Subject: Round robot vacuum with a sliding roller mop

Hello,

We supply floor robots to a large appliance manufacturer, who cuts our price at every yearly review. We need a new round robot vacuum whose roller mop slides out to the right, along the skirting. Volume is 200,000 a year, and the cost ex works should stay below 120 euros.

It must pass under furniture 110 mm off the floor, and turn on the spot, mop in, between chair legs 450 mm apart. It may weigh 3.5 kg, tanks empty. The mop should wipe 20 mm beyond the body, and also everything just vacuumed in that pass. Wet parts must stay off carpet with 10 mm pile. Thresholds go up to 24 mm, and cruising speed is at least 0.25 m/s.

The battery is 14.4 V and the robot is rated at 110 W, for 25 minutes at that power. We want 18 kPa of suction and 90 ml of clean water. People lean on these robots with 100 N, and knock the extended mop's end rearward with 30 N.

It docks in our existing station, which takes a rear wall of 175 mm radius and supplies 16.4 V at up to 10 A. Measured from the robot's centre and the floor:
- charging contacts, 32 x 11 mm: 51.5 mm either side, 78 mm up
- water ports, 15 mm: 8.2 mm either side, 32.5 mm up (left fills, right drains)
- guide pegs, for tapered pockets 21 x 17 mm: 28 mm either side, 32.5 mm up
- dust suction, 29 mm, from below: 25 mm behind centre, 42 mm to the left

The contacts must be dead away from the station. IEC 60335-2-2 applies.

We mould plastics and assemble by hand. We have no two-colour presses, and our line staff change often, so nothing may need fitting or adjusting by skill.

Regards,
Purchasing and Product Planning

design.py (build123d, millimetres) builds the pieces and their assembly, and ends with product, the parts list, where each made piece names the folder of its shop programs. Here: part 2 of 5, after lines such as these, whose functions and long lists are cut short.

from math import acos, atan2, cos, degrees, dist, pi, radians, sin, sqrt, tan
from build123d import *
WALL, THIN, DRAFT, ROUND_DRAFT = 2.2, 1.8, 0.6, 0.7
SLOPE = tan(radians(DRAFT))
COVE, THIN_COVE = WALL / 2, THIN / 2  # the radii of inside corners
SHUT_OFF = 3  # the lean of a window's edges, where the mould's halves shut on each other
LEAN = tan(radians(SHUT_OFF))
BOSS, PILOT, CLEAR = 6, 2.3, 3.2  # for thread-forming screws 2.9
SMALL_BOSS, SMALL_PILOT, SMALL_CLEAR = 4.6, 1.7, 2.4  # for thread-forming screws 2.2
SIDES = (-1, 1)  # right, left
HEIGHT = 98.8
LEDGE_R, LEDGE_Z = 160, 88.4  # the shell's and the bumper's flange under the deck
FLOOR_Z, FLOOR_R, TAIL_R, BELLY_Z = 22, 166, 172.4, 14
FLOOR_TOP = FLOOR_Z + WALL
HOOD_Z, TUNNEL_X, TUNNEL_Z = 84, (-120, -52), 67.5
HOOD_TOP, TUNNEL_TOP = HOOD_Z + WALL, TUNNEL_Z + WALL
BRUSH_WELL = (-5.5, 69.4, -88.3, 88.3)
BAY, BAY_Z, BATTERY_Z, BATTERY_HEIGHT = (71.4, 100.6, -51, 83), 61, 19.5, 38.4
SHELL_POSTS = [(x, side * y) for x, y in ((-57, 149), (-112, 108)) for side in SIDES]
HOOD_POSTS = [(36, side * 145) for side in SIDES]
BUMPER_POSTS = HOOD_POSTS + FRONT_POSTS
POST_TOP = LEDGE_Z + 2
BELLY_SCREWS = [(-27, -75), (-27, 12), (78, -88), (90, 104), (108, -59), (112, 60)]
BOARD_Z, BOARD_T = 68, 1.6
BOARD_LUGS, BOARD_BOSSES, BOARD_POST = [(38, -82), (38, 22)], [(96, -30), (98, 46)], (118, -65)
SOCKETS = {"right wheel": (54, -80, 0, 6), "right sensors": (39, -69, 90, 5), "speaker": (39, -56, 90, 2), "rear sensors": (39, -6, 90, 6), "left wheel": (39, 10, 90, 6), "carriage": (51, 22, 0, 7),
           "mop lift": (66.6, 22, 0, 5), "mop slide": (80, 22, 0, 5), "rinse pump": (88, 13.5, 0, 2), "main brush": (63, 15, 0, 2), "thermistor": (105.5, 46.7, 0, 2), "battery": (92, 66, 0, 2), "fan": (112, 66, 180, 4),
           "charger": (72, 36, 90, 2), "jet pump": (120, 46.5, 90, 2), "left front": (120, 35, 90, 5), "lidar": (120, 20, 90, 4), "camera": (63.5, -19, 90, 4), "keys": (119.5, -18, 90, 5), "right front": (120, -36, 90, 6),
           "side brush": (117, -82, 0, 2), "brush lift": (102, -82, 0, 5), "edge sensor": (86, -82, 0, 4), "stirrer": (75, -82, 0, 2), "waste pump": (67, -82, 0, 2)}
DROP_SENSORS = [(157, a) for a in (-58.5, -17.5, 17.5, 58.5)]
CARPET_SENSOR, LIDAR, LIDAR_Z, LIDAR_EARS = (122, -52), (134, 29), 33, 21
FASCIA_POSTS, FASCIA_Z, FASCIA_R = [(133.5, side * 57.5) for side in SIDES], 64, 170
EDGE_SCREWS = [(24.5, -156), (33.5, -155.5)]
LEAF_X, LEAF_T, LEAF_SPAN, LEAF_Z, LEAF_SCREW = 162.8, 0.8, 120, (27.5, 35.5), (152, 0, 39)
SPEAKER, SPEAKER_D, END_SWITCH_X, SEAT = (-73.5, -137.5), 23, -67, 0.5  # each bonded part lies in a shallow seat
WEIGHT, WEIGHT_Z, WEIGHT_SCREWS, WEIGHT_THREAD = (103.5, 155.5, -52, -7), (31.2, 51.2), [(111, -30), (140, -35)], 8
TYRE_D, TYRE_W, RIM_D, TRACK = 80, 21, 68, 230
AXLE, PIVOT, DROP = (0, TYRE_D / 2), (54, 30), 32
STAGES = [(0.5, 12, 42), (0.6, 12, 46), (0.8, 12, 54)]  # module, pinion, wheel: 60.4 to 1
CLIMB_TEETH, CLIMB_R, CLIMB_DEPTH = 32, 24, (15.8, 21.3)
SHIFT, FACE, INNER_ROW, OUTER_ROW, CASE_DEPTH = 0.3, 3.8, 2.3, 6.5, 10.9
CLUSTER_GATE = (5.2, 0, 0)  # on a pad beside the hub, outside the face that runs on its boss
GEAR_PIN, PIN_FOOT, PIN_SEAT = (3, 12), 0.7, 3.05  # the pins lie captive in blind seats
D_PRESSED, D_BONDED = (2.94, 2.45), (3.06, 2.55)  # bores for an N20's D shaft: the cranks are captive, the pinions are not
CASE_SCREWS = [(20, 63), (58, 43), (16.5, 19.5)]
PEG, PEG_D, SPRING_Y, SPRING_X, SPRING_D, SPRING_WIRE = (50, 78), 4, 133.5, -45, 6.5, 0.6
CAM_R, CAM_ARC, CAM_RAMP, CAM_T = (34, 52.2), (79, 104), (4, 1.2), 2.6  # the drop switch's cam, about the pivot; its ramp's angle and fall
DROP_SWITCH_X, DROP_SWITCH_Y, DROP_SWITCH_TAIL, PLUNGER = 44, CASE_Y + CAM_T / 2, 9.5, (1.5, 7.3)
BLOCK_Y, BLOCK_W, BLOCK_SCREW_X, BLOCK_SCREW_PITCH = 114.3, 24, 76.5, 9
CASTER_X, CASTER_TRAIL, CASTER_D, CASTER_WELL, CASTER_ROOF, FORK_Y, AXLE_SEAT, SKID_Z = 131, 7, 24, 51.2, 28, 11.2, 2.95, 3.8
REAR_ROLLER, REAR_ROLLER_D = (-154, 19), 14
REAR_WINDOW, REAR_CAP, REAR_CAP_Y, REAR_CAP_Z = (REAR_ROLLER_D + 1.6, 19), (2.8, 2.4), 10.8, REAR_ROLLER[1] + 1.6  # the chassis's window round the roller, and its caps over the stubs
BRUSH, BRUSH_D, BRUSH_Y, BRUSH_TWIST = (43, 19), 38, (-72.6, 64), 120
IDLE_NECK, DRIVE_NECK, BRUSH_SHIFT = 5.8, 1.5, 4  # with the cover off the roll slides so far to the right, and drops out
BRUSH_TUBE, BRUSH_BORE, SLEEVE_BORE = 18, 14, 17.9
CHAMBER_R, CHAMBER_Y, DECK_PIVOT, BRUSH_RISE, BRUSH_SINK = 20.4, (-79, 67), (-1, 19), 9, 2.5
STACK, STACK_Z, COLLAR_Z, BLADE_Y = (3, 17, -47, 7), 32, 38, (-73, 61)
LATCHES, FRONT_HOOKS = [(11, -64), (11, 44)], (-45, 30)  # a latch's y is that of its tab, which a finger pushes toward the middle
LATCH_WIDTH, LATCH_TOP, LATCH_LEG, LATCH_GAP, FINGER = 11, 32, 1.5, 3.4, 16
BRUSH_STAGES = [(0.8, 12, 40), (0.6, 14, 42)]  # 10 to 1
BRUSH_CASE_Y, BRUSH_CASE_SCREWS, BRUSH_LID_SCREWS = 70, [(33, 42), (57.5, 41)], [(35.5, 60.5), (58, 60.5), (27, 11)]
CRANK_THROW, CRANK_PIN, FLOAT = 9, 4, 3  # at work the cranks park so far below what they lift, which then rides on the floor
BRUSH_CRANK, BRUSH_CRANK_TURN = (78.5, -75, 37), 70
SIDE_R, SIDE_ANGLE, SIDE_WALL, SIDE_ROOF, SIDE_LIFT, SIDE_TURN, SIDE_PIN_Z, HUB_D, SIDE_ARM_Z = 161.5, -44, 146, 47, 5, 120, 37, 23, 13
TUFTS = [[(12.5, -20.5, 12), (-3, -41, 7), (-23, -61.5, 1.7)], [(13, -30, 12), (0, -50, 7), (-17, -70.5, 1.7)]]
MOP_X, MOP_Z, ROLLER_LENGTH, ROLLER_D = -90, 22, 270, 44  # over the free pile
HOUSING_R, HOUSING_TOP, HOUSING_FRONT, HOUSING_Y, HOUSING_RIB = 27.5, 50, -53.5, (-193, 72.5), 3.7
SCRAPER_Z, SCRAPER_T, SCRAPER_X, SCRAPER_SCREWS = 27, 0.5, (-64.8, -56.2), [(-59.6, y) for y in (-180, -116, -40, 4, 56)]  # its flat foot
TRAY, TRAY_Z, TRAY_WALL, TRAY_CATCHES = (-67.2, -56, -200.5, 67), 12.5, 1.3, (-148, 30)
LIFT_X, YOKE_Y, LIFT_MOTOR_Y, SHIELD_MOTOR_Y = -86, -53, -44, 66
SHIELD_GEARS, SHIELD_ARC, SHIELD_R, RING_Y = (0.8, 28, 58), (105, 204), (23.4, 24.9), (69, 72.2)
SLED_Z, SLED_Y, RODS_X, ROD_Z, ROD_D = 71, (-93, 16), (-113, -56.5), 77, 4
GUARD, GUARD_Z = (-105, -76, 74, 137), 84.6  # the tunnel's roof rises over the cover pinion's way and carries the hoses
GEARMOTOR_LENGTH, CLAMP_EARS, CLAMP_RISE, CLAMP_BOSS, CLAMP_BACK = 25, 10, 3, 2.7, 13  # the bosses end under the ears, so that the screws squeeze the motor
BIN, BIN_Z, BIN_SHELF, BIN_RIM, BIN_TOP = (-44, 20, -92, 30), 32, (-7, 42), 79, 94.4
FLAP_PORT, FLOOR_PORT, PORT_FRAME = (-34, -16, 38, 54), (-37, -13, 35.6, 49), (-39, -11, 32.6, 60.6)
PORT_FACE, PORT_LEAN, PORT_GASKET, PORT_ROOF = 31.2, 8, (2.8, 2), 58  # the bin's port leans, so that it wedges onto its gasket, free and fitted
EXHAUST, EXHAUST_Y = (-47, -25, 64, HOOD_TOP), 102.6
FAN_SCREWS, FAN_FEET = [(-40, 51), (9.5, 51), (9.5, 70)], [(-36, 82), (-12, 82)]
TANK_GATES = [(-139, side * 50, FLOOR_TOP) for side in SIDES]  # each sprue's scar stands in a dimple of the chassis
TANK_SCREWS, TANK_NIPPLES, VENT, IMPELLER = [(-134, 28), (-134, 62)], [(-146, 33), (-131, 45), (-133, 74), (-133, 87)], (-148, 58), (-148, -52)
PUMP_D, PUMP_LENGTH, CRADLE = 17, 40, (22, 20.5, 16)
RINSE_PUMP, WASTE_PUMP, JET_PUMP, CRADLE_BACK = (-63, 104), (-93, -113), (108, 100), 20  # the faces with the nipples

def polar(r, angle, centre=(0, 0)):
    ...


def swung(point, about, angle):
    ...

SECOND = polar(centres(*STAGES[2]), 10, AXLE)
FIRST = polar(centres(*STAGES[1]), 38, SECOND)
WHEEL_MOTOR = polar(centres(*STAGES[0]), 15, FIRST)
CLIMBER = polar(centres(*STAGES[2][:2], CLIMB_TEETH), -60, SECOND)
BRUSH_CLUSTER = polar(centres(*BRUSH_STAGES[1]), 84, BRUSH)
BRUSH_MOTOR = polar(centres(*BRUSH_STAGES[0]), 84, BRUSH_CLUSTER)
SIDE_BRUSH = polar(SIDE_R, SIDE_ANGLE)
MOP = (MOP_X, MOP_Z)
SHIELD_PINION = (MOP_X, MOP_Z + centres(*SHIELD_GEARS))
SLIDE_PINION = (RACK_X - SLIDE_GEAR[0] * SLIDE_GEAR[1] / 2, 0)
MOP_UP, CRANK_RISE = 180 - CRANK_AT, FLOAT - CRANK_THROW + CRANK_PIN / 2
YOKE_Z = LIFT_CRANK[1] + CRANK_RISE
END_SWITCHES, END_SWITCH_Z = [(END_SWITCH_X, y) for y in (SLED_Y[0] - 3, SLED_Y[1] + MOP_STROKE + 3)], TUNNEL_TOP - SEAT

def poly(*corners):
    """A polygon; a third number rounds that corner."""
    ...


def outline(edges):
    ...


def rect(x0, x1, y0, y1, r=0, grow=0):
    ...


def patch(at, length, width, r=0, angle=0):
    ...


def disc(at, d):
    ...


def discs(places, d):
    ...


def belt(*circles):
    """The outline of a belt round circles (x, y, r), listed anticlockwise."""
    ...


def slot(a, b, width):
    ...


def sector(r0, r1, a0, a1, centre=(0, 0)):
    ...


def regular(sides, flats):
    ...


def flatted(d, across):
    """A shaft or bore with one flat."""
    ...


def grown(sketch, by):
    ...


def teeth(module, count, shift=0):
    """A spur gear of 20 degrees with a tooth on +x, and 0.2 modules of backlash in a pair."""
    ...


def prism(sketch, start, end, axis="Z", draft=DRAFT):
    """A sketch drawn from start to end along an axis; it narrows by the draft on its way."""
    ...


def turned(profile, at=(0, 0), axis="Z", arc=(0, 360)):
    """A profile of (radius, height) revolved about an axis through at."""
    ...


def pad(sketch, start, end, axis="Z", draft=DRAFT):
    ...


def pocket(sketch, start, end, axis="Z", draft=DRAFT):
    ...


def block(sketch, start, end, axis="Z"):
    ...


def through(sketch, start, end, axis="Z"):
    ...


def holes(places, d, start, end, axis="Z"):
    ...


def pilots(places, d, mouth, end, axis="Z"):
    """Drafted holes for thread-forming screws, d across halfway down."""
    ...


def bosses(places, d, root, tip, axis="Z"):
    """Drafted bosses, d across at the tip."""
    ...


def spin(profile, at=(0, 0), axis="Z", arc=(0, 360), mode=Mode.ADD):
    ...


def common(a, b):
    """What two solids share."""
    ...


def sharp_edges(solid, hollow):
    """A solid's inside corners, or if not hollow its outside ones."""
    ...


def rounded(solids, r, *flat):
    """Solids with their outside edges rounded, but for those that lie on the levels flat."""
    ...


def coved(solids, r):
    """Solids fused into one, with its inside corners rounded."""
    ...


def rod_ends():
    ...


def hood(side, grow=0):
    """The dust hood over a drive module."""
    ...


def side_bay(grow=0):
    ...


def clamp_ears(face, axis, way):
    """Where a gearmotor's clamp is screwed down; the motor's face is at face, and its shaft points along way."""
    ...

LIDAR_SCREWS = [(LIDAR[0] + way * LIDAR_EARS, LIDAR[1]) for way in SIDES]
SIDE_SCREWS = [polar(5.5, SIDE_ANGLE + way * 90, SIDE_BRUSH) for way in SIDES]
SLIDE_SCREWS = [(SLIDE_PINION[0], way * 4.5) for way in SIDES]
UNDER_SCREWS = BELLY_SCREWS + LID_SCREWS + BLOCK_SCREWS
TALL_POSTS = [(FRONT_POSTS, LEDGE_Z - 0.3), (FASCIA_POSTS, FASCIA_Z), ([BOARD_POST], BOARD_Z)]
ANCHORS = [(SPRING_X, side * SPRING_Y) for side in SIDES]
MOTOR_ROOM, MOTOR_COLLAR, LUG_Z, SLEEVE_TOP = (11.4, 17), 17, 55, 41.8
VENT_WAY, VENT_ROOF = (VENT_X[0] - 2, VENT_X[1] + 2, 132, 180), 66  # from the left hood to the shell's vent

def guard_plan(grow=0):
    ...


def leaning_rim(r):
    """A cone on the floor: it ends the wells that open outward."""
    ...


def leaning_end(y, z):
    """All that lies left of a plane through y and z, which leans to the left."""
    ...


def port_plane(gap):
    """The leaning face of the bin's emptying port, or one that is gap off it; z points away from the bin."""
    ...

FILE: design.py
def ramp(profile, plan, axis, top):
    """A drafted rib on the floor whose top slopes."""
    add(common(prism(poly(*profile), -200, 200, axis, 0), prism(plan, FLOOR_TOP - 1, top)))


def wells():
    """The rooms that open downward."""
    large = [(rect(*TUNNEL_X, -200, 200), TUNNEL_Z), ([hood(side) for side in SIDES], HOOD_Z), (rect(*BAY), BAY_Z), (disc((CASTER_X, 0), CASTER_WELL), CASTER_ROOF), (side_bay(), SIDE_ROOF), (rect(*VENT_WAY), VENT_ROOF)]
    small = [(patch(SLIDE_PINION, *MOTOR_ROOM, 1.6), TUNNEL_Z), *((discs(places, 6.4), top - 8) for places, top in TALL_POSTS)]
    x0, x1, y0, y1 = FLOOR_PORT
    port = common(rounded(prism(rect(x0, x1, y0 - 3, y1), FLOOR_Z, PORT_ROOF), COVE, FLOOR_Z), leaning_end(y0 + 1, PORT_ROOF))
    return (rounded([solid for plan, roof in large for solid in prism(plan, FLOOR_Z, roof)], COVE, FLOOR_Z) + rounded(prism(guard_plan(), TUNNEL_Z, GUARD_Z), COVE, TUNNEL_Z)
            + [solid for plan, roof in small for solid in prism(plan, FLOOR_Z, roof)] + list(port))


def exhaust_land(back):
    """A wedge on the left hood's inner wall, round the exhaust's notch."""
    return prism(rect(EXHAUST[0] - 3, EXHAUST[1] + 2, back, EXHAUST_Y - 0.6), EXHAUST[2], HOOD_TOP, draft=-SHUT_OFF)


def notches():
    """Open from above: for the wheels' and the slide motor's leads, and for the fan's exhaust."""
    return (prism([rect(38.5, 62.5, side * 86, side * 98.5, 1) for side in SIDES], 76, HOOD_TOP, draft=-SHUT_OFF) + prism(patch((SLIDE_PINION[0] - 7.8, 0), 5, 6.4), 40, TUNNEL_TOP, draft=-SHUT_OFF)
            + list(common(prism(rect(*EXHAUST[:2], 97, EXHAUST_Y + 2), HOOD_TOP, EXHAUST[2]), exhaust_land(97))))


def lug_plans():
    (x0, y0), (x1, y1) = BOARD_LUGS
    return [rect(x0 - 1.2, x0 + 1.2, y0, BRUSH_WELL[2] - 1.2), rect(x1, BRUSH_WELL[1] + 1.2, y1 - 1.2, y1 + 1.2)]


def under_lugs():
    return prism(lug_plans(), LUG_Z, FLOOR_Z, draft=-SHUT_OFF)


def seat_core(x, y):
    """Hollows the seat of a rod's end."""
    way = 1 if y > 0 else -1
    return prism(rect(x - 2, x + 2, y - way * 1.7, y + way * 3.7), TUNNEL_Z, ROD_Z - 3.8)


def make_chassis():
    caster, (x0, x1, y0, y1) = (CASTER_X, 0), FLOOR_PORT
    floor = prism(patch((0, 0), 420, 420), FLOOR_Z, FLOOR_TOP, draft=0)

    def outside(plan, top):
        return rounded(prism(plan, FLOOR_Z, top), WALL + COVE, FLOOR_Z)

    with BuildPart() as chassis:
        # the outsides of the wells, each with a cove at its foot
        tunnel, hoods = outside(rect(*TUNNEL_X, -200, 200, 0, WALL), TUNNEL_TOP), outside([hood(side, WALL) for side in SIDES], HOOD_TOP)
        guard = common(rounded(prism(guard_plan(THIN), TUNNEL_Z, HOOD_TOP), THIN + COVE, TUNNEL_Z), leaning_end(GUARD[2], TUNNEL_Z))
        vent = prism(rect(VENT_WAY[0] - 2, VENT_WAY[1] + 2, 140, VENT_WAY[3]), FLOOR_Z, VENT_ROOF + 2)
        duct = common(prism(rect(x0 - 3, x1 + 3, y0 - 6, y1 + 2), FLOOR_Z, PORT_FRAME[3] + 0.7), port_plane(PORT_GASKET[1]) * prism(patch((0, 0), 200, 200), 0, 50, draft=0)[0])
        posts = [solid for places, top in TALL_POSTS for solid in prism(discs(places, 10), FLOOR_Z, top)]
        motor = prism(rect(SLIDE_PINION[0] - MOTOR_ROOM[0] / 2, TUNNEL_X[0] + 6, -MOTOR_ROOM[1] / 2, MOTOR_ROOM[1] / 2, 3.6, 2), FLOOR_Z, TUNNEL_TOP)
        add(coved([*floor, *tunnel, *motor, *hoods, *guard, *vent, *duct, *posts, *outside(rect(*BAY, 0, WALL), BAY_Z + WALL)], COVE))
        sleeve = prism(disc(caster, 12), SLEEVE_TOP, CASTER_ROOF + 1, draft=-DRAFT)
        add(coved(floor + outside(disc(caster, CASTER_WELL + 2 * THIN), CASTER_ROOF + WALL) + sleeve, COVE))
        add(common(coved(floor + outside(side_bay(WALL), SIDE_ROOF + WALL), COVE), leaning_rim(FLOOR_R - 0.1)))
        screens = prism([sector(FLOOR_R - 2.9, FLOOR_R - 0.3, *arc) for arc in ((84, 97), (263, 276))], FLOOR_Z, LEDGE_Z - 0.4)
        add([coved(floor + screens, COVE), coved(vent + screens[:1], COVE)])

        # the floor's outline
        plan = disc((0, 0), 2 * FLOOR_R) + rect(-200, -14, -200, 200) - rect(-200, -157.5, -42, 42)
        add(common(prism(plan, FLOOR_Z, HEIGHT, draft=0), leaning_rim(TAIL_R)), mode=Mode.INTERSECT)
        block(disc(SIDE_BRUSH, MOTOR_COLLAR), SIDE_ROOF, SIDE_ROOF + WALL)
        pad(rect(GUARD[0] + 1.5, GUARD[1] - 1.5, GUARD[2] + 1.3, GUARD[2] + 2.9), HOOD_TOP - 1, HOOD_TOP + 5)
        pad([patch(polar(*at), 10, 16, 2, at[1]) for at in DROP_SENSORS] + [disc(CARPET_SENSOR, 16.6)], FLOOR_Z, FLOOR_Z + 3)

        # their insides
        add(wells(), mode=Mode.SUBTRACT)
        add(common(exhaust_land(EXHAUST_Y - 1), rounded(prism(hood(1, 1), FLOOR_Z, HOOD_Z + 1), COVE + 1, FLOOR_Z)))
        pocket(rect(x0 + 0.5, x1 - 0.5, y0 - 6, y0 + 1.5), PORT_ROOF, FLAP_PORT[2] - 2.8)
        through([rect(*BRUSH_WELL), rect(60, BRUSH_CRANK[0] - 5.5, BRUSH_CRANK[1] - 11, BRUSH_CRANK[1] + 11), patch((REAR_ROLLER[0], 0), *REAR_WINDOW)], FLOOR_Z, FLOOR_TOP + COVE + 0.1)
        through([patch(polar(*at), 7.2, 13.2, 1, at[1]) for at in DROP_SENSORS] + [disc(CARPET_SENSOR, 13.2)], FLOOR_Z, FLOOR_Z + 3)

        # windows in the roofs: the mop's posts and hoses, the springs, the drop switches' plungers, cables
        through(poly((GUARD[0], SLED_Y[0]), (-58, SLED_Y[0]), (-58, -4), (GUARD[1], -4), (GUARD[1], GUARD[2]), (GUARD[0], GUARD[2])), TUNNEL_Z, TUNNEL_TOP + COVE)
        through([rect(-48.9, 58, side * 128.8, side * 138) + patch((DROP_SWITCH_X, side * DROP_SWITCH_Y), 3, 3) for side in SIDES], HOOD_Z - COVE, HOOD_TOP)
        through(patch((SOCKETS["battery"][0], 77.5), 14, 9, 2), BAY_Z - COVE, BAY_Z + WALL)
        add(notches(), mode=Mode.SUBTRACT)
        through([patch((x, y - side * 0.5), 8.2, 6.1) for side, (x, y) in zip(SIDES, END_SWITCHES)], END_SWITCH_Z, TUNNEL_TOP)

        # seats for the speaker, the drop switches and the pumps' cradles
        cradles = [patch(polar(CRADLE_BACK, angle, at), CRADLE[2] + 0.2, CRADLE[0] + 0.2, 0, angle) for at, angle in ((RINSE_PUMP, 90), (WASTE_PUMP, 0))]
        through([disc(SPEAKER, SPEAKER_D + 0.2), *cradles], TUNNEL_TOP - SEAT, TUNNEL_TOP + COVE)
        holes([polar(5.5, angle, SPEAKER) for angle in range(0, 360, 60)], 3, TUNNEL_Z, TUNNEL_TOP)  # the speaker lies face down, and sounds through the mop's opening
        through([patch((DROP_SWITCH_X, side * (DROP_SWITCH_Y - 3.1)), 6.2, 13) for side in SIDES], HOOD_TOP - SEAT, HOOD_TOP)
        through(patch(JET_PUMP, CRADLE[0] + 0.2, CRADLE[1] + 0.2, 2), FLOOR_TOP - SEAT, FLOOR_TOP)
        holes(TANK_GATES, 7, FLOOR_TOP - 0.7, FLOOR_TOP)

        # an eye for each spring's hook, and the two faces that stop each swing arm
        dropped = swung(PEG, PIVOT, DROP)
        eyes = [rect(-49.6, x - 1.6, y - 4, y + 4) + rect(x - 3, x + 4.2, y - 2.25, y + 2.25, 0.8) - rect(x - 1.2, x + 0.65, y - 0.7, y + 0.7) for x, y in ANCHORS]
        block(eyes, PEG[1] - 1.15, PEG[1] + 1.15)
        for side in SIDES:
            for (x, z), way in ((PEG, 1), (dropped, -1)):
                face = x + way * (PEG_D / 2 - SLOPE * (HOOD_Z - z))
                pad(rect(face, face + way * 3.2, side * 139.6, side * 149.4), HOOD_Z, z - 3)

        # seats for the mop's rods
        for x, y in rod_ends():
            way = 1 if y > 0 else -1
            pad(rect(x - 3.8, x + 3.8, y - way * 3.5, y + way * 5.5), TUNNEL_TOP - 0.4, ROD_Z + 0.5)
            add(seat_core(x, y), mode=Mode.SUBTRACT)
            through(rect(x - 2, x + 2, y - way * 4, y + way * 3.5), ROD_Z - ROD_D / 2, ROD_Z + 1)

        # bosses that take screws from above
        ears = clamp_ears(BRUSH_CRANK[:2], "X", -1)
        seat = BRUSH_CRANK[2] - 5
        pad([patch((BRUSH_CRANK[0] + x, BRUSH_CRANK[1]), 1.8, 12) for x in (7, 19)], FLOOR_TOP, seat)
        pad(patch((BRUSH_CRANK[0] - 2.8, BRUSH_CRANK[1] - 4.7), 5, 3.2), FLOOR_TOP, seat - 1.5)  # the brush crank finds its zero against this post
        for places, d, pilot, root, tip in ((SHELL_POSTS, BOSS, PILOT, TUNNEL_TOP, LEDGE_Z), (LIDAR_SCREWS, BOSS, PILOT, FLOOR_TOP, LIDAR_Z), ([LEAF_SCREW], BOSS, PILOT, CASTER_ROOF + WALL, LEAF_SCREW[2]),
                                            (BOARD_BOSSES, SMALL_BOSS, SMALL_PILOT, BAY_Z + WALL, BOARD_Z), (ears, SMALL_BOSS, SMALL_PILOT, FLOOR_TOP, seat + CLAMP_BOSS)):
            bosses(places, d, root - 0.4, tip)
            pilots(places, pilot, tip, root - 0.8)
        _, front, right, _ = BRUSH_WELL  # two lugs reach out over the brush well, each from a rib that widens toward the floor
        pad(lug_plans(), LUG_Z, BAY_Z + WALL)
        for room, edge, way, axis in zip(under_lugs(), (right, front), (1, -1), "XY"):
            add(common(room, prism(poly((edge - way * 1.2, FLOOR_Z), (edge + way * 0.1, FLOOR_Z), (edge + way * 0.5, LUG_Z), (edge - way * 1.2, LUG_Z)), -200, 200, axis, 0)))
        bosses(BOARD_LUGS, SMALL_BOSS, LUG_Z, BOARD_Z)
        pilots(BOARD_LUGS + [BOARD_POST], SMALL_PILOT, BOARD_Z, LUG_Z - 1)
        pad(patch((LEAF_X - 1, 0), 2, 12), FLOOR_TOP, LEAF_Z[1] - 1)
        bosses(HOOD_POSTS, 5.4, HOOD_Z, HOOD_Z - 3)
        block(discs(HOOD_POSTS, 8), HOOD_TOP - 0.8, LEDGE_Z - 0.3)
        block(discs(BUMPER_POSTS, BOSS), LEDGE_Z - 0.3, POST_TOP)
        pilots(BUMPER_POSTS, PILOT, POST_TOP, 79)
        pilots(FASCIA_POSTS, PILOT, FASCIA_Z, FASCIA_Z - 9)

        # ramped ribs lead the bin's foot to its place
        x, y, rear = BELLY_SCREWS[0][0], BIN[2] + 0.4, BIN[0] + 0.1
        ramp([(-101, 0), (y, 0), (y, BIN_Z + 5), (y - 5.4, BIN_Z + 15), (-101, BIN_Z + 15)], rect(x - 1, x + 1, -100.4, y - 0.01), "X", BIN_Z + 16)
        for y in (BIN[2] + 22, BIN[3] - 22):
            ramp([(-51, 0), (rear, 0), (rear, BIN_Z + 5), (-51, BIN_Z + 19)], rect(-50.8, rear - 0.01, y - 0.9, y + 0.9), "Y", BIN_Z + 20)

        # the nose weight stands on two bosses and a pad
        bosses(WEIGHT_SCREWS, 7.6, FLOOR_TOP, WEIGHT_Z[0])
        holes(WEIGHT_SCREWS, CLEAR, FLOOR_Z, WEIGHT_Z[0])
        block(patch((CASTER_X, -13), 14, 1.6), CASTER_ROOF + WALL, WEIGHT_Z[0])

        # two caps close the rear roller's seats, and take its load
        pad([patch((REAR_ROLLER[0], side * REAR_CAP_Y), *REAR_CAP) for side in SIDES], FLOOR_Z, REAR_CAP_Z)

        # bosses that take screws from below; two of them carry the bin
        block(discs(FAN_FEET, 5.6), FLOOR_TOP, FLOOR_TOP + 2)
        bosses(UNDER_SCREWS, BOSS, FLOOR_TOP, BIN_Z)
        pilots(UNDER_SCREWS, PILOT, FLOOR_Z, BIN_Z - 1.5)
        holes([(x, side * y) for x, y in TANK_SCREWS for side in SIDES] + FAN_FEET + EDGE_SCREWS, CLEAR, FLOOR_Z, FLOOR_TOP + 2)

        # the caster sleeve's bore and the motor faces
        pocket(disc(caster, 8.25), CASTER_ROOF, SLEEVE_TOP)
        holes([SIDE_BRUSH], 5.2, SIDE_ROOF, SIDE_ROOF + WALL)
        holes(SIDE_SCREWS, 2.2, SIDE_ROOF, SIDE_ROOF + WALL)
        holes([SLIDE_PINION], 4.2, TUNNEL_Z, TUNNEL_TOP)
        holes(SLIDE_SCREWS, 1.8, TUNNEL_Z, TUNNEL_TOP)
    return chassis.part


def make_nose_weight():
    """Trims the robot: with full tanks and a wet mop lifted, its mass centre stays 10 mm ahead of the axle."""
    with BuildPart() as weight:
        block(rect(*WEIGHT), *WEIGHT_Z)
        holes(WEIGHT_SCREWS, 3, WEIGHT_Z[0], WEIGHT_Z[0] + WEIGHT_THREAD)
        holes(WEIGHT_SCREWS, 2.5, WEIGHT_Z[0], WEIGHT_Z[0] + WEIGHT_THREAD + 2)
    return weight.part


# ================================================================ drive modules and caster
# The right-hand module is drawn with x forward, y up and z outward from the back of its gear case.
def case_outline(grow=0):
    return belt((*AXLE, 24.9 + grow), (*CLIMBER, 16.6 + grow), (*PIVOT, 9 + grow), (*WHEEL_MOTOR, 14 + grow))


WHEEL_MOTOR_SCREWS = [polar(8.5, 15 + way * 90, WHEEL_MOTOR) for way in SIDES]
PEG_EAR = slot((PEG[0] + 1, PEG[1] - 6), PEG, 8)
PLUNGER_Z = PIVOT[1] + sqrt(CAM_R[1] ** 2 - (PIVOT[0] - DROP_SWITCH_X - PLUNGER[0] / 2 + 0.2) ** 2)  # the chamfered tip stands on the cam


def drop_cam():
    """The ear that carries the spring's peg. Its rim holds the drop switch in until the wheel hangs nearly free, and its ramp lifts the plunger again."""
    (root, rim), start, end = CAM_R, CAM_ARC[0], CAM_ARC[0] - CAM_RAMP[0]
    return sector(root, rim, *CAM_ARC, PIVOT) + poly(*(polar(r, angle, PIVOT) for r, angle in ((root, start), (root, end), (rim - CAM_RAMP[1], end), (rim, start))))


def over_peg_ear():
    """The tapered room round the peg, from its ear up to the case's rim."""
    return prism(grown(drop_cam(), 1), CASE_DEPTH, CAM_T, draft=SHUT_OFF)[0] - prism(case_outline(-0.8), 0, CASE_DEPTH, draft=0)


def make_right_gear_case():
    """The swing arm: it holds the motor, three spur stages and the axle's bearing."""
    with BuildPart() as case:
        pad(case_outline(), CASE_DEPTH, 0)
        add(rounded(prism(case_outline(-1.7), CASE_DEPTH, THIN), THIN_COVE, CASE_DEPTH), mode=Mode.SUBTRACT)
        block(drop_cam() - case_outline(-1), 0, CAM_T)
        spin([(0, 2), (PEG_D / 2 + 0.16, 2), (PEG_D / 2 - 0.02, 16), (PEG_D / 2 - 0.4, 16.4), (0, 16.4)], PEG)
        spin([(0, 0.5), (11, 0.5), (11, 0), (9.85, 0, THIN_COVE), (9.8, -4.6), (0, -4.6)], AXLE)
        bosses(CASE_SCREWS, SMALL_BOSS, THIN, CASE_DEPTH)
        bosses([PIVOT], 9.4, THIN, CASE_DEPTH)
        block(discs([FIRST, SECOND], 6) + [disc(CLIMBER, 8)], THIN, INNER_ROW - 0.2)
        spin([(0, -5), (6.4, -5), (6.4, -3.2), (7.95, -3.2), (7.95, THIN - 0.4), (8.4, THIN), (0, THIN)], AXLE, mode=Mode.SUBTRACT)  # seat for bearing 688
        holes([FIRST, SECOND], PIN_SEAT, PIN_FOOT, INNER_ROW)
        holes([CLIMBER], 4.2, 0, INNER_ROW)
        spin([(0, 0), (2.475, 0), (2.475, 3), (2.56, CASE_DEPTH), (0, CASE_DEPTH)], PIVOT, mode=Mode.SUBTRACT)
        holes([WHEEL_MOTOR], 6.6, 0, THIN)
        holes(WHEEL_MOTOR_SCREWS, CLEAR, 0, THIN)
        pilots(CASE_SCREWS, SMALL_PILOT, CASE_DEPTH, THIN)
    return case.part

def make_right_gear_lid():
    with BuildPart() as lid:
        block(case_outline() + PEG_EAR, CASE_DEPTH, CASE_DEPTH + THIN)
        block([disc(AXLE, 12), disc(CLIMBER, 12)] + discs([FIRST, SECOND], 6), CASE_DEPTH - 0.4, CASE_DEPTH)
        block(discs([FIRST, SECOND], 6), CASE_DEPTH + THIN, CASE_DEPTH + THIN + 1)
        holes([AXLE, CLIMBER], 8.2, CASE_DEPTH - 1, CASE_DEPTH + THIN)
        holes([FIRST, SECOND], PIN_SEAT, CASE_DEPTH - 1, PIN_FOOT + GEAR_PIN[1] + 0.05)
        holes(CASE_SCREWS, SMALL_CLEAR, CASE_DEPTH, CASE_DEPTH + THIN)
        holes([PEG], PEG_D + 0.25, CASE_DEPTH, CASE_DEPTH + THIN)  # the ear props the peg where it meets its stops
    return lid.part


def mirrored(piece):
    with BuildPart() as other:
        add(piece)
        mirror(about=Plane.XY, mode=Mode.REPLACE)
    return other.part


def make_left_gear_case():
    return mirrored(make_right_gear_case())


def make_left_gear_lid():
    return mirrored(make_right_gear_lid())


def dish(module, count, hub, start, end):
    """Cores a wheel out between its hub and its rim."""
    through(disc((0, 0), module * (count - 3.1) - 3.4) - disc((0, 0), hub), start, end)


def pinion(module, count, bore, shift=SHIFT, face=FACE):
    with BuildPart() as gear:
        block(teeth(module, count, shift), 0, face)
        through(bore, 0, face)
    return gear.part


def cluster(big, small):
    """A wheel of one stage under the pinion of the next, on a 3 mm pin."""
    with BuildPart() as gear:
        block(teeth(big[0], big[2], -SHIFT), 0, FACE)
        dish(big[0], big[2], 7, 0, 2)
        block(slot((0, 0), CLUSTER_GATE[:2], 2.8), 0, 2)
        block(teeth(small[0], small[1], SHIFT), FACE, 2 * FACE + 0.4)
        holes([(0, 0)], 3.2, 0, 9)
    return gear.part


def make_motor_pinion():
    return pinion(*STAGES[0][:2], disc((0, 0), 1.95))


def make_first_gear():
    return cluster(STAGES[0], STAGES[1])


def make_second_gear():
    return cluster(STAGES[1], STAGES[2])


def make_axle_gear():
    """The last wheel, with the axle's journals and a hexagon for the road wheel."""
    module, _, count = STAGES[2]
    with BuildPart() as gear:
        block(teeth(module, count, -SHIFT), OUTER_ROW, OUTER_ROW + FACE)
        dish(module, count, 10.4, OUTER_ROW + THIN, OUTER_ROW + FACE)
        spin([(0, -3.2), (3.8, -3.2), (4.03, -2.9), (4.03, THIN), (5, THIN), (5.1, OUTER_ROW + 1), (4, OUTER_ROW + 1), (4, CASE_DEPTH + THIN), (0, CASE_DEPTH + THIN)])
        pad(regular(6, 6.6), -3.2, -11.4)
        pocket(disc((0, 0), 4.8), CASE_DEPTH + THIN, -1.5)
        pilots([(0, 0)], PILOT, -12, 0)
    return gear.part


def make_climber_gear():
    """Meshes with the second gear's pinion, which is thus its idler."""
    top = CASE_DEPTH + THIN + 0.3
    with BuildPart() as gear:
        block(teeth(STAGES[2][0], CLIMB_TEETH, -SHIFT), OUTER_ROW + 0.3, OUTER_ROW + FACE)
        dish(STAGES[2][0], CLIMB_TEETH, 9, OUTER_ROW + THIN, OUTER_ROW + FACE)
        spin([(0, 0.2), (1.7, 0.2), (1.94, 0.6), (2, OUTER_ROW + 1), (4, OUTER_ROW + 1), (4, top), (0, top)])
        pad(patch((0, 0), 5.6, 5.6, 0.6), top, CLIMB_DEPTH[1] - 3)
        pilots([(0, 0)], SMALL_PILOT, CLIMB_DEPTH[1], 8)
    return gear.part


def make_climbing_wheel():
    """Six soft teeth, geared to run at the tyre's speed."""
    z0, z1 = CLIMB_DEPTH
    corners = [p for a in range(-7, 353, 60) for p in ((*polar(CLIMB_R, a - 6), 1.2), (*polar(CLIMB_R, a + 6), 1.2), (*polar(11, a + 30), 3))]
    with BuildPart() as wheel:
        pad(poly(*corners), z0, z1)
        block(disc((0, 0), 11), CASE_DEPTH + THIN + 0.3, z0)
        pocket(patch((0, 0), 5.6, 5.6, 0.6), CASE_DEPTH + THIN + 0.3, z1 - 3)
        holes([(0, 0)], 8, z1 - 3, z1)
    return wheel.part


def make_wheel_hub():
    z0, z1 = -1.5 - (TYRE_W - 1), -1.5
    web = -13.4
    with BuildPart() as hub:
        spin([(1.6, web), (RIM_D / 2 - 2, web, 1), (RIM_D / 2 - 1.85, z0), (RIM_D / 2 - 0.1, z0), (RIM_D / 2 + 0.02, web), (RIM_D / 2 + 0.02, web + 2), (RIM_D / 2 - 0.1, z1), (RIM_D / 2 - 1.85, z1),
              (RIM_D / 2 - 2, web + 2, 1), (5.6, web + 2, 1), (5.2, -3.2), (1.6, -3.2)])
        pad(disc((0, 0), 11) - disc((0, 0), 7.4), web, z0 + 2)
        fillet(sharp_edges(hub.solid(), True), 0.7)
        pad([patch(polar(18.8, 60 * k), 28, 1.4, 0, 60 * k) for k in range(6)], web, z0 + 2.5)
        pocket(regular(6, 6.6), -3.2, web + 2)
        block([patch(polar(RIM_D / 2, 60 * k + 30), 2, 3, 0, 60 * k + 30) for k in range(6)], web - 1, web + 2)  # keys for the tyre
    return hub.part


def make_tyre():
    """Two rows of tread blocks, a wide and a narrow one, half a pitch apart."""
    z0, z1, split, count = -1 - TYRE_W, -1, -14.4, 20
    bore = 0.975 * RIM_D / 2  # it is stretched onto the rim
    with BuildPart() as tyre:
        spin([(bore + 0.1, z0), (TYRE_D / 2 - 0.2, z0), (TYRE_D / 2, split), (TYRE_D / 2 - 0.2, z1), (bore + 0.2, z1), (bore, split)])
        for end, phase in ((z1, 0.5), (z0, 0)):
            pocket([patch(polar(TYRE_D / 2, a), 5, 3.6, 0, a) for a in ((k + phase) * 360 / count + 4.5 for k in range(count))], end, split)
        pocket([patch(polar(RIM_D / 2 - 0.5, 60 * k + 30), 3.4, 3.4, 0, 60 * k + 30) for k in range(6)], z1, split)
    return tyre.part


def make_pivot_block():
    """Two cheeks on a foot that is screwed under the floor; y = 0 is its middle."""
    x, z = PIVOT
    half = BLOCK_W / 2
    with BuildPart() as bracket:
        foot, end, top = FLOOR_Z - WALL, BLOCK_SCREW_X + 3, z + 5.5
        add(coved(prism(rect(x - 10, end + 1, -half - 4, half + 4), foot, FLOOR_Z, draft=0) + prism(rect(x - 8, 68.6, -half - 2, half + 2), FLOOR_Z - 0.5, top), 0.7))
        add(prism(rect(x - 6, end + 1, -half, half, 1), foot, top), mode=Mode.INTERSECT)
        add(rounded(prism(rect(x - 10, 66.4, 3 - half, half - 3), FLOOR_Z, top, draft=-DRAFT), COVE, top), mode=Mode.SUBTRACT)
        for middle, start in ((-10.2, x - 3), (0, 66.8), (10.2, x - 3)):  # ribs stiffen the foot
            block(poly((start, foot), (max(start + 0.5, x + 6), foot - 2.4), (69, foot - 2.4), (end, foot - 0.5), (end, foot)), middle - 1.1, middle + 1.1, "Y")
        holes([PIVOT], 5.2, -half, half, "Y")
        holes([(BLOCK_SCREW_X, way * BLOCK_SCREW_PITCH / 2) for way in SIDES], CLEAR, FLOOR_Z - WALL, FLOOR_Z)
    return bracket.part


PIVOT_PIN, CASTER_PIN = (5, 34, 8, 1.6), (3, 23, 5, 1)  # shank, length, head, head's height


def make_pivot_pin():
    return headed_pin(*PIVOT_PIN)


def make_caster_axle():
    return headed_pin(*CASTER_PIN)


def headed_pin(d, length, head, high):
    """Knurled where the moulding grips it."""
    with BuildPart() as pin:
        spin([(0, -high), (head / 2, -high, 0.4), (head / 2, 0), (d / 2, 0), (d / 2, length - 0.5), (d / 2 - 0.4, length), (0, length)])
    return pin.part


SPRING_LENGTH = PEG[0] + PEG_D / 2 + 0.5 - SPRING_X


def make_wheel_spring():
    with BuildPart() as spring:
        block(disc((0, 0), SPRING_D) - disc((0, 0), SPRING_D - 2 * SPRING_WIRE), 0, SPRING_LENGTH)
        holes([(0, 2.65), (0, SPRING_LENGTH - 2.65)], 4.6, -SPRING_D, SPRING_D, "Y")
    return spring.part


def make_caster_fork():
    """A shallow bowl round the wheel, on a stem that turns in the chassis; the wheel trails toward -x."""
    r, x, top = CASTER_WELL / 2 - 0.8, -CASTER_TRAIL, CASTER_ROOF - 0.8
    with BuildPart() as fork:
        bowl = turned([(0, 15), (r - 8, 15), (r, 19.8), (r, 22), (r - THIN, 22), (r - THIN, 20.8), (r - 8.5, 16.8, 6), (0, 16.8)])
        add([bowl, *rounded(prism(rect(x - 14.6, x + 14.6, -FORK_Y, FORK_Y, 5), 15, top), THIN + THIN_COVE, 15)])
        fillet([edge for edge in sharp_edges(fork.solid(), True) if not bowl.is_inside(edge @ 0.5 + (0, 0, 1))], 0.5)  # the housing's foot in the bowl
        runner = prism(poly((x - 5, 17), (x - 5, 9), (x - 1, SKID_Z), (x + 3.5, SKID_Z), (r - 9, 15), (r - 9, 17)), -12, 12, "Y", 0)
        for side in SIDES:  # the ears run forward as skids, which lift the nose until the wheel can climb
            add(common(runner, prism(rect(x - 4.5, r - 9.5, side * 9.4, side * FORK_Y), 16.6, 0)))
        spin([(0, top - 1), (5.5, top - 1), (5.5, CASTER_ROOF), (4, CASTER_ROOF), (3.83, 42.1), (0, 42.1)])
        add(rounded(prism(rect(x - 12.8, x + 12.8, -9.4, 9.4, 3.2), 15, top - THIN), THIN_COVE, 15), mode=Mode.SUBTRACT)
        pilots([(0, 0)], PILOT, 43, top - 3)
        holes([(x, CASTER_D / 2)], AXLE_SEAT, -12, 12, "Y")
    return fork.part


def make_caster_wheel():
    r = CASTER_D / 2
    with BuildPart() as wheel:
        spin([(1.6, -9), (3.3, -9), (3.45, -1, 1), (r - 2.4, -1, 1), (r - 2.2, -8.6), (r - 0.9, -8.6), (r, -1.5), (r, 1.5), (r - 0.9, 8.6), (r - 2.2, 8.6), (r - 2.4, 1, 1), (3.45, 1, 1), (3.3, 9), (1.6, 9)])
    return wheel.part


def make_rear_roller():
    r = REAR_ROLLER_D / 2
    half = [(1.3, 12.4), (1.5, 9), (1.8, 9), (1.9, 1), (r - 2.2, 1), (r - 2, 8.8), (r - 0.4, 8.8), (r, 1.4)]
    with BuildPart() as roller:
        spin([(0, 12.4), *half, *((r, -h) for r, h in half[::-1]), (0, -12.4)])
    return roller.part


# ================================================================ brushes
BRUSH_WALLS = (CHAMBER_Y[0] - 3, CHAMBER_Y[1] + 3)
EAR_Y, EAR_Z = (BRUSH_CRANK[1] - 3.5, BRUSH_CRANK[1] + 10.5), BRUSH_CRANK[2] + CRANK_RISE


def half_round(r):
    x, z = BRUSH
    return outline([Edge.make_three_point_arc((x - r, z), (x, z + r), (x + r, z)), Edge.make_line((x + r, z), (x - r, z))])


def make_brush_deck():
    """The brush's chamber, hinged at its back; its stack leads to the bin."""
    (x, z), (y0, y1) = BRUSH, BRUSH_WALLS
    outer = CHAMBER_R + THIN
    sx0, sx1, sy0, sy1 = STACK
    with BuildPart() as deck:
        chamber = common(prism(half_round(outer), y0 - 1, y1 + 1, "Y", 0), prism(rect(0, 70, y0, 80), z, 45))
        plate = prism(rect(DECK_PIVOT[0] - 3, x - 20, BRUSH_WELL[2] + 2, BRUSH_WELL[3] - 2) - rect(x - 23, x, y1, 100), z, z + 2, draft=0)
        add([*chamber, *plate])
        pad(rect(sx0 - THIN, x - 10, sy0 - THIN, sy1 + THIN, 1), z, STACK_Z)
        fillet([edge for edge in sharp_edges(deck.solid(), True) if edge.length > 10], THIN_COVE)
        pad(rect(*STACK, 1, 1.2), STACK_Z, COLLAR_Z)
        pad([rect(sx - 2, sx + 2, y1 - 8, y1 + 1) for sx, _ in BRUSH_CASE_SCREWS], 33, 44.2)
        through(rect(x - 22.5, 70, y1, 80), z - 1, 50)
        # the ear that the crank lifts, and ledges for the cover's front hooks
        block(poly((x + 12, EAR_Z), (BRUSH_CRANK[0] - 6.5, EAR_Z), (BRUSH_CRANK[0] - 6.5, EAR_Z + 2.4), (x + 12, EAR_Z + 3)), *EAR_Y, "Y")
        block([rect(x + outer - 1, x + outer + 0.7, y - 5, y + 5) for y in FRONT_HOOKS], z, z + 2)
        for side in SIDES:
            spin([(0, side * 80), (1.9, side * 80), (1.9, side * 85), (2.5, side * 86), (2.5, side * 91.5), (0, side * 91.5)], DECK_PIVOT, "Y")
        add(rounded(common(prism(half_round(CHAMBER_R), y0, y1, "Y", 0), prism(rect(0, 70, *CHAMBER_Y), z, 45)), THIN_COVE, z), mode=Mode.SUBTRACT)
        pocket(rect(sx0, x - 10, sy0, sy1, THIN_COVE), z, STACK_Z - THIN)
        pocket(rect(sx0 + 0.2, sx1, sy0 + 0.2, sy1 - 0.2, 0.7), STACK_Z - 2, COLLAR_Z)
        for a, b in ((y0 - 1, CHAMBER_Y[0] + 1), (CHAMBER_Y[1] - 1, y1 + 1)):
            holes([BRUSH], 13, a, b, "Y")  # half seats for bearings 686
        through([rect(lx - LATCH_WIDTH / 2, lx + LATCH_WIDTH / 2, ly - way * 0.1, ly + way * (LATCH_GAP + 2 * LATCH_LEG + 0.5)) for (lx, ly), way in zip(LATCHES, (1, -1))], z, z + 2)
        holes(BRUSH_CASE_SCREWS, SMALL_PILOT, y1 - 7, y1, "Y")
    return deck.part


def hook(x, y, way, root, catch, barb):
    """An upright snap arm whose barb points along way in x and lies on the level catch."""
    pad(rect(x, x - way * 1.3, y - 5, y + 5), root, catch + 2.4)
    block(poly((x - way * 0.5, catch), (x + way * barb, catch), (x + way * barb, catch + 0.4), (x - way * 0.5, catch + 2.4)), y - 3.1, y + 3.1, "Y")


def latch_wedge(x, y):
    """A latch's flanks: it narrows toward its bend."""
    return prism(patch((x, y), LATCH_WIDTH, 24), 5, LATCH_TOP + 1, draft=SHUT_OFF)


def latch(x, y, way, catch):
    """One leg stands on the cover; the other comes down again, with its barb toward the finger, and ends in the tab."""
    half, leg, span = LATCH_WIDTH / 2, LATCH_LEG, LATCH_GAP + 2 * LATCH_LEG
    lean = 0.25
    through(rect(x - FINGER / 2 + 0.3, x + FINGER / 2, y - way * (FINGER - 0.3), y + way * (span - leg - 0.1)), 3, 15)
    corners = [(lean, 5), (0, catch), (-0.9, catch), (-0.9, catch + 0.4), (0.1, catch + 2.6), (lean + 0.1, LATCH_TOP, 2.4), (span - lean, LATCH_TOP, 2.4), (span + 0.1, 5), (span - leg - 0.2, 5),
               (span - leg - lean - 0.15, LATCH_TOP - leg, 1.2), (leg + lean + 0.15, LATCH_TOP - leg, 1.2), (leg, 5)]
    loop = prism(poly(*((y + way * u, *rest) for u, *rest in corners)), x - half - 1, x + half + 1, "X", 0)
    add(common(loop, latch_wedge(x, y)))


COVER_BACK, COVER_FRONT, HOOK_ROOT = DECK_PIVOT[0] + 3, BRUSH[0] + CHAMBER_R + THIN, 12.5


def brush_cover_rooms():
    """The chamber's lower half with the way to the stack, and a room for each latch."""
    (x, z), (sx0, _, sy0, sy1), back, front = BRUSH, STACK, COVER_BACK, COVER_FRONT
    room = prism(poly((back - 1, z + 1), (back - 1, 13.4), (25.3, 4.8), (58.7, 4.8), (front, 12.4), (front, z + 1)), *BRUSH_WALLS, "Y", 0)
    plans = [rect(x - CHAMBER_R, x + CHAMBER_R, *CHAMBER_Y) + rect(sx0, x, sy0, sy1), rect(sx0, x - 22, CHAMBER_Y[0] - 1, sy0 - 1.6), rect(sx0, x - 22, sy1 + 1.6, CHAMBER_Y[1] + 1)]
    return rounded([solid for plan in plans for solid in common(room, prism(plan, z, 0))], 0.8, z)


def make_brush_cover():
    (x, z), (y0, y1), back, front = BRUSH, BRUSH_WALLS, COVER_BACK, COVER_FRONT
    slope = [(back - 1, 11.5), (25, 3)]
    with BuildPart() as cover:
        add(common(prism(poly((back - 1, z), *slope, (59.5, 3), (front + 1, 11), (front + 1, z)), y0 - 1, y1 + 1, "Y", 0), prism(rect(back - 0.6, front, y0, y1 - 0.2), z, 0)))
        add(brush_cover_rooms(), mode=Mode.SUBTRACT)
        through(rect(x - 15, x + 15, CHAMBER_Y[0] + 1, CHAMBER_Y[1] - 1, 5), 2, 5.2)
        for a, b in ((y0 - 1, CHAMBER_Y[0] + 1), (CHAMBER_Y[1] - 1, y1 + 1)):
            holes([BRUSH], 13, a, b, "Y")
        spin([(5.4, y0 - 3.2), (8.1, y0 - 3.2), (8.1, y0 + 1), (6.5, y0 + 1), (6.5, y0 - 1.6), (5.4, y0 - 1.7)], BRUSH, "Y", (180, 360))  # a shoulder keeps the roll in its drive
        # two U-shaped release latches, each with a tab beside its finger hole, and two hooks in front
        for (lx, ly), way in zip(LATCHES, (1, -1)):
            latch(lx, ly, way, z + 2.2)
        through(poly(*slope, (back - 1, 3)), y0, y1, "Y")
        for y in FRONT_HOOKS:
            block([rect(front - 1, front + 2.1, y + way * 3.6, y + way * 5) for way in SIDES], 10, HOOK_ROOT)
            pad([rect(front - 1, front + 0.1, y + way * 3.6, y + way * 5.8) for way in SIDES], HOOK_ROOT, z)
            block(rect(front + 0.8, front + 2.1, y - 5, y + 5), 10, HOOK_ROOT)
            hook(front + 0.8, y, -1, HOOK_ROOT, z + 2.2, 0.6)
    return cover.part


def make_boot():
    """Stretched over the deck's collar; its lip stands 0.5 into the bin's shelf, and its thin wall folds as the deck floats."""
    top = BIN_SHELF[1] + 0.5
    with BuildPart() as boot:
        block(rect(*STACK, 2.2, 2.2) - rect(*STACK, 0.7, 0.9), STACK_Z, STACK_Z + 3)
        block(rect(*STACK, 2.2, 2.2) - rect(*STACK, 1.5, 1.5), STACK_Z + 3, top - 1.2)
        block(rect(*STACK, 3.5, 4) - rect(*STACK, 1.5, 1.5), top - 1.2, top)
    return boot.part


BLADE = poly((28, 4.8), (28, 3), (25.5, 3), (25.5, 2), (28.5, 2), (32.5, 0.2), (33, 0.9))


def make_floor_blade():
    """Closes the mouth's rear edge to the floor, and ramps the sweepings in."""
    with BuildPart() as blade:
        block(BLADE, 0, BLADE_Y[1] - BLADE_Y[0])
    return blade.part


def make_brush_tube():
    with BuildPart() as tube:
        block(disc((0, 0), BRUSH_TUBE) - disc((0, 0), BRUSH_BORE), 0, BRUSH_Y[1] - BRUSH_Y[0])
    return tube.part


def twisted(sketch):
    return Solid.extrude_linear_with_rotation(sketch, (0, 0, 0), (0, 0, BRUSH_Y[1] - BRUSH_Y[0]), BRUSH_TWIST)


def make_brush_sleeve():
    """Four helical rubber ribs."""
    with BuildPart() as sleeve:
        block(disc((0, 0), 22), 0, BRUSH_Y[1] - BRUSH_Y[0])
        add([twisted(patch(polar((BRUSH_D / 2 + 10) / 2, a), BRUSH_D / 2 - 10, 1.5, 0, a)) for a in range(15, 360, 90)])
        holes([(0, 0)], SLEEVE_BORE, 0, BRUSH_Y[1] - BRUSH_Y[0])
    return sleeve.part


def make_bristle_strip():
    with BuildPart() as strip:
        add(twisted(sector(11, BRUSH_D / 2, 55, 65)))
    return strip.part


def brush_plug(shoulder):
    """Bonded into the tube below z = 0, with a journal for a bearing 686."""
    spin([(5.3, -8), (6.6, -8), (6.88, -7.4), (6.97, 0), (12, 0), (12, 1.2), (4.1, 1.2), (4, shoulder), (3.04, shoulder), (3, shoulder + 4.6), (2.8, shoulder + 5), (0, shoulder + 5), (0, shoulder + 3.5), (1.3, shoulder + 3.5), (1.4, -0.6), (5.1, -0.6)])


def make_drive_plug():
    with BuildPart() as plug:
        brush_plug(DRIVE_NECK)
        tip = BRUSH_CASE_Y - BRUSH_Y[1] + BRUSH_SHIFT - 0.2
        pad(patch((0, 0), 3.9, 3.9), DRIVE_NECK + 5, tip - 0.6)
        pad(patch((0, 0), 3.8, 3.8), tip - 0.6, tip, draft=35)
    return plug.part


def make_idle_plug():
    """Its vanes blow hair off the bearing."""
    with BuildPart() as plug:
        brush_plug(IDLE_NECK)
        block([patch(polar(8.5, a), 6.6, 1, 0, a) for a in range(0, 360, 60)], 1, 2.3)
    return plug.part


# The brush's gearbox is drawn with x forward, y up and z toward the robot's middle.
def brush_case_outline(grow=0):
    return belt((*BRUSH, 15.9 + grow), (*BRUSH_CLUSTER, 19.3 + grow), (*BRUSH_MOTOR, 15 + grow), (*polar(0.2, 180, BRUSH_CLUSTER), 19.3 + grow), (*BRUSH_LID_SCREWS[2], 3.5 + grow))


BRUSH_MOTOR_SCREWS = [(BRUSH_MOTOR[0], BRUSH_MOTOR[1] + way * 8) for way in SIDES]


def make_brush_case():
    with BuildPart() as case:
        pad(brush_case_outline(), -CASE_DEPTH, 0)
        add(rounded(prism(brush_case_outline(-1.7), -CASE_DEPTH, -THIN), THIN_COVE, -CASE_DEPTH), mode=Mode.SUBTRACT)
        bosses(BRUSH_LID_SCREWS, SMALL_BOSS, -THIN, -CASE_DEPTH)
        block([disc(BRUSH_CLUSTER, 6), disc(BRUSH, 15)], -THIN, 0.2 - INNER_ROW)
        pilots(BRUSH_LID_SCREWS, SMALL_PILOT, -CASE_DEPTH, -THIN)
        for places, d in (([BRUSH], 8.3), ([BRUSH_MOTOR], 10.2), (BRUSH_MOTOR_SCREWS, 2.7), (BRUSH_CASE_SCREWS, SMALL_CLEAR)):
            holes(places, d, 0, -INNER_ROW)
        holes([BRUSH_CLUSTER], PIN_SEAT, -PIN_FOOT, -INNER_ROW)
        holes([BRUSH], 13.1, 0, -0.6)  # the bearing locates the case
    return case.part


def make_brush_case_lid():
    with BuildPart() as lid:
        block(brush_case_outline(), -CASE_DEPTH, -CASE_DEPTH - THIN)
        block(disc(BRUSH_CLUSTER, 6), -CASE_DEPTH - THIN - 1, 0.4 - CASE_DEPTH)
        holes([BRUSH_CLUSTER], PIN_SEAT, 1 - CASE_DEPTH, -PIN_FOOT - GEAR_PIN[1] - 0.05)
        holes(BRUSH_LID_SCREWS, SMALL_CLEAR, -CASE_DEPTH, -CASE_DEPTH - THIN)
    return lid.part


def make_brush_pinion():
    return pinion(*BRUSH_STAGES[0][:2], disc((0, 0), 2.25))


def make_brush_cluster():
    return cluster(*BRUSH_STAGES)


def make_brush_gear():
    module, _, count = BRUSH_STAGES[1]
    with BuildPart() as gear:
        block(teeth(module, count, -SHIFT), INNER_ROW, OUTER_ROW - 0.6)  # the cluster's wheel passes clear of the gate's scar on the hub
        dish(module, count, 9, INNER_ROW + THIN, INNER_ROW + FACE)
        block(disc((0, 0), 8), 0.7, INNER_ROW)
        pocket(patch((0, 0), 4.2, 4.2), 0.5, INNER_ROW + FACE)
    return gear.part


def make_crank():
    """Lifts the brush deck or the mop; z = 0 is 1 mm from its gearmotor's face."""
    with BuildPart() as crank:
        pad(belt((0, 0, 3.8), (0, -CRANK_THROW, 3)), 0, 3.8)
        spin([(0, 3), (CRANK_PIN / 2 + 0.05, 3), (CRANK_PIN / 2 - 0.04, 11.6), (CRANK_PIN / 2 - 0.4, 12), (0, 12)], (0, -CRANK_THROW))
        through(flatted(*D_PRESSED), 0, 4)
        holes([(0, -CRANK_THROW)], 1.6, 0, 10)
    return crank.part


def make_motor_clamp():
    """Draws an N20 gearmotor down onto its seat at z = 0."""
    ears = [(side * CLAMP_EARS, 0) for side in SIDES]
    with BuildPart() as clamp:
        block(slot(*ears, 6), CLAMP_RISE, CLAMP_RISE + THIN)
        pad(patch((0, 0), 15.6, 14), CLAMP_RISE, 12)
        pocket(patch((0, 0), 12.2, 16), CLAMP_RISE, 10)
        holes(ears, SMALL_CLEAR, CLAMP_RISE, CLAMP_RISE + THIN)
    return clamp.part


SLEEVE_Z, HUB_Z, SLEEVE_GUIDE, DRAG_T = (21.5, 40.2), (15.5, 41), 3.15, (3, 1.5)


def make_side_sleeve():
    """The motor's cross pin runs in two helical slots: one way it presses the brush down, the other way it raises it."""
    steps = [(sin(radians(SIDE_TURN * (0.5 - k / 6))), SIDE_PIN_Z - SIDE_LIFT * k / 6) for k in range(7)]
    flanks = [(max(1.6 * y, 4.1 * y) + 0.02, z) for y, z in steps] + [(min(1.6 * y, 4.1 * y) - 0.02, z) for y, z in steps[::-1]]
    with BuildPart() as sleeve:
        spin([(0, 27), (4.1, 27), (3.95, SLEEVE_Z[1]), (0, SLEEVE_Z[1])])
        pad(patch((0, 0), 5.4, 5.4, 0.6), 27, SLEEVE_Z[0])
        holes([(0, 0)], SLEEVE_GUIDE, SLEEVE_Z[1], 29.2)
        pilots([(0, 0)], SMALL_PILOT, SLEEVE_Z[0], 28)
        for side in SIDES:
            through(outline(poly(*((side * y, z) for y, z in flanks)).outer_wire().offset_2d(0.78).edges()), 0, side * 5, "X")
    return sleeve.part


def make_drag_pad():
    """Rubs on the hub: its drag turns the sleeve up its slots on reversal, and holds it there."""
    with BuildPart() as felt:
        block(patch((0, 0), 10, 8), 0, DRAG_T[1])
    return felt.part


def make_drag_cushion():
    """Soft foam behind the felt; squeezed by 0.5, it presses with about 1 N."""
    with BuildPart() as foam:
        block(patch((0, 0), 10, 8), 0, DRAG_T[0])
    return foam.part


def tuft_line(points):
    return Edge.make_three_point_arc(*points)


def side_hub_blank():
    """The blue hub, with a swept arm that forks into two sockets."""
    r, (z0, z1) = HUB_D / 2, HUB_Z
    root = (5.9, 0)
    with BuildPart() as hub:
        spin([(0, z0), (r - 5, z0), (r, z0 + 5.5), (r - 0.3, z1), (r - 2.3, z1), (r - 2.2, z0 + 6.5), (5, z0 + 6.5), (4.8, 27), (0, 27)])
        for points, bend, radius in zip(TUFTS, ((19.5, -7.5), (21.5, -10.5)), (2.8, 2.6)):
            path = Edge.make_spline([(*root, SIDE_ARM_Z), (*bend, SIDE_ARM_Z), points[0]], [(1, 0.1, 0), tuft_line(points).tangent_at(0)])
            add(Solid.sweep(Face(Wire.make_circle(radius, Plane(path @ 0, z_dir=path % 0))), path))
            add(Solid.make_cone(radius + 0.35, radius - 0.2, 3, Plane(path @ 1 + path % 1 * 0.1, z_dir=-(path % 1))))  # each socket flares to a cuff
        spin([(0, SIDE_ARM_Z - 3), (2.6, SIDE_ARM_Z - 3), (3.4, SIDE_ARM_Z), (3.5, z0 + 2), (0, z0 + 2)], root)
        pocket(patch((0, 0), 5.4, 5.4, 0.6), 27, SLEEVE_Z[0])
        holes([(0, 0)], SMALL_CLEAR, z0, 23)
        pocket(disc((0, 0), 5.4), SIDE_ARM_Z - 4, SLEEVE_Z[0] - 2)
    return hub.part


def make_side_hub():
    with BuildPart() as hub:
        add(side_hub_blank())
        add([tuft_root(points) for points in TUFTS], mode=Mode.SUBTRACT)
    return hub.part


def tuft_root(points):
    way = tuft_line(points).tangent_at(0)
    return Solid.make_cylinder(1.85, 3.5, Plane(Vector(points[0]) + way * 0.8, z_dir=-way))


def tuft(points):
    line = tuft_line(points)
    with BuildPart() as bundle:
        add(Solid.sweep(Face(Wire.make_circle(1.8, Plane(line @ 0, z_dir=line % 0))), line))
        add(Solid.make_cylinder(1.8, 2.7, Plane(line @ 0, z_dir=-(line % 0))))
    return bundle.part


def make_inner_tuft():
    return tuft(TUFTS[0])


def make_outer_tuft():
    return tuft(TUFTS[1])


# ================================================================ mop
def housing_section(grow=0, low=12):
    """The carriage's outline: round behind the roller and square in front of it."""
    r, front = HOUSING_R + grow, HOUSING_FRONT + grow
    top = HOUSING_TOP + grow
    lean = 1.2 * SLOPE
    points = [(MOP_X - r, MOP_Z), (MOP_X - r - lean * (MOP_Z - low), low), (front, low), (front - lean * (top - low), top), (MOP_X + 2.5, top), (MOP_X + 1.5, MOP_Z + r), (MOP_X, MOP_Z + r)]
    return outline([Edge.make_line(a, b) for a, b in zip(points, points[1:])] + [Edge.make_three_point_arc(points[-1], polar(r, 135, MOP), points[0])])


SHIELD_EARS = clamp_ears((MOP_X, SHIELD_MOTOR_Y), "Y", 1)
LIFT_EARS = clamp_ears((LIFT_X, LIFT_MOTOR_Y), "Y", -1)
SHIELD_SEAT = SHIELD_PINION[1] - 5
CATCH_X, CATCH_Y, CATCH_Z, ROCKER_Z = (-75.4, -68.4), -189.5, 43.6, 41.5  # the roller button's hook, and the axis that it rocks about
TOE_ARC, TOE_Y = (SHIELD_ARC[0] - 1, SHIELD_ARC[0] + 8), -186


def yoke(x0, x1, z0, z1):
    """A part of the wedge that the yoke is cut from; it is 3.2 thick at the top."""
    top = YOKE_Z + 2.8
    foot = 1.6 + (top - 40) * LEAN
    wedge = prism(poly((YOKE_Y - foot, 40), (YOKE_Y + foot, 40), (YOKE_Y + 1.6, top), (YOKE_Y - 1.6, top)), x0 - 1, x1 + 1, "X", 0)
    return common(wedge, prism(rect(x0, x1, YOKE_Y - 5, YOKE_Y + 5), z0, z1))[0]


def yoke_window():
    return yoke(LIFT_X - CRANK_THROW - 3.2, LIFT_X + 3.4, 40, YOKE_Z)


def end_slots():
    """The ways of the roller button's hook and of the carpet cover's edge, open toward the end."""
    return (prism(rect(CATCH_X[0] - 0.4, CATCH_X[1] + 0.4, CATCH_Z, HOUSING_TOP - 2), -230, CATCH_Y, "Y", 0)
            + prism(sector(SHIELD_R[0] - 0.2, HOUSING_R - 2, *TOE_ARC, MOP), -230, TOE_Y, "Y", 0))


def tray_windows():
    return prism([rect(y - 6, y + 6, SCRAPER_Z - 3, SCRAPER_Z + 0.4) for y in TRAY_CATCHES], HOUSING_FRONT - 2.3, HOUSING_FRONT + 30, "X", 0)
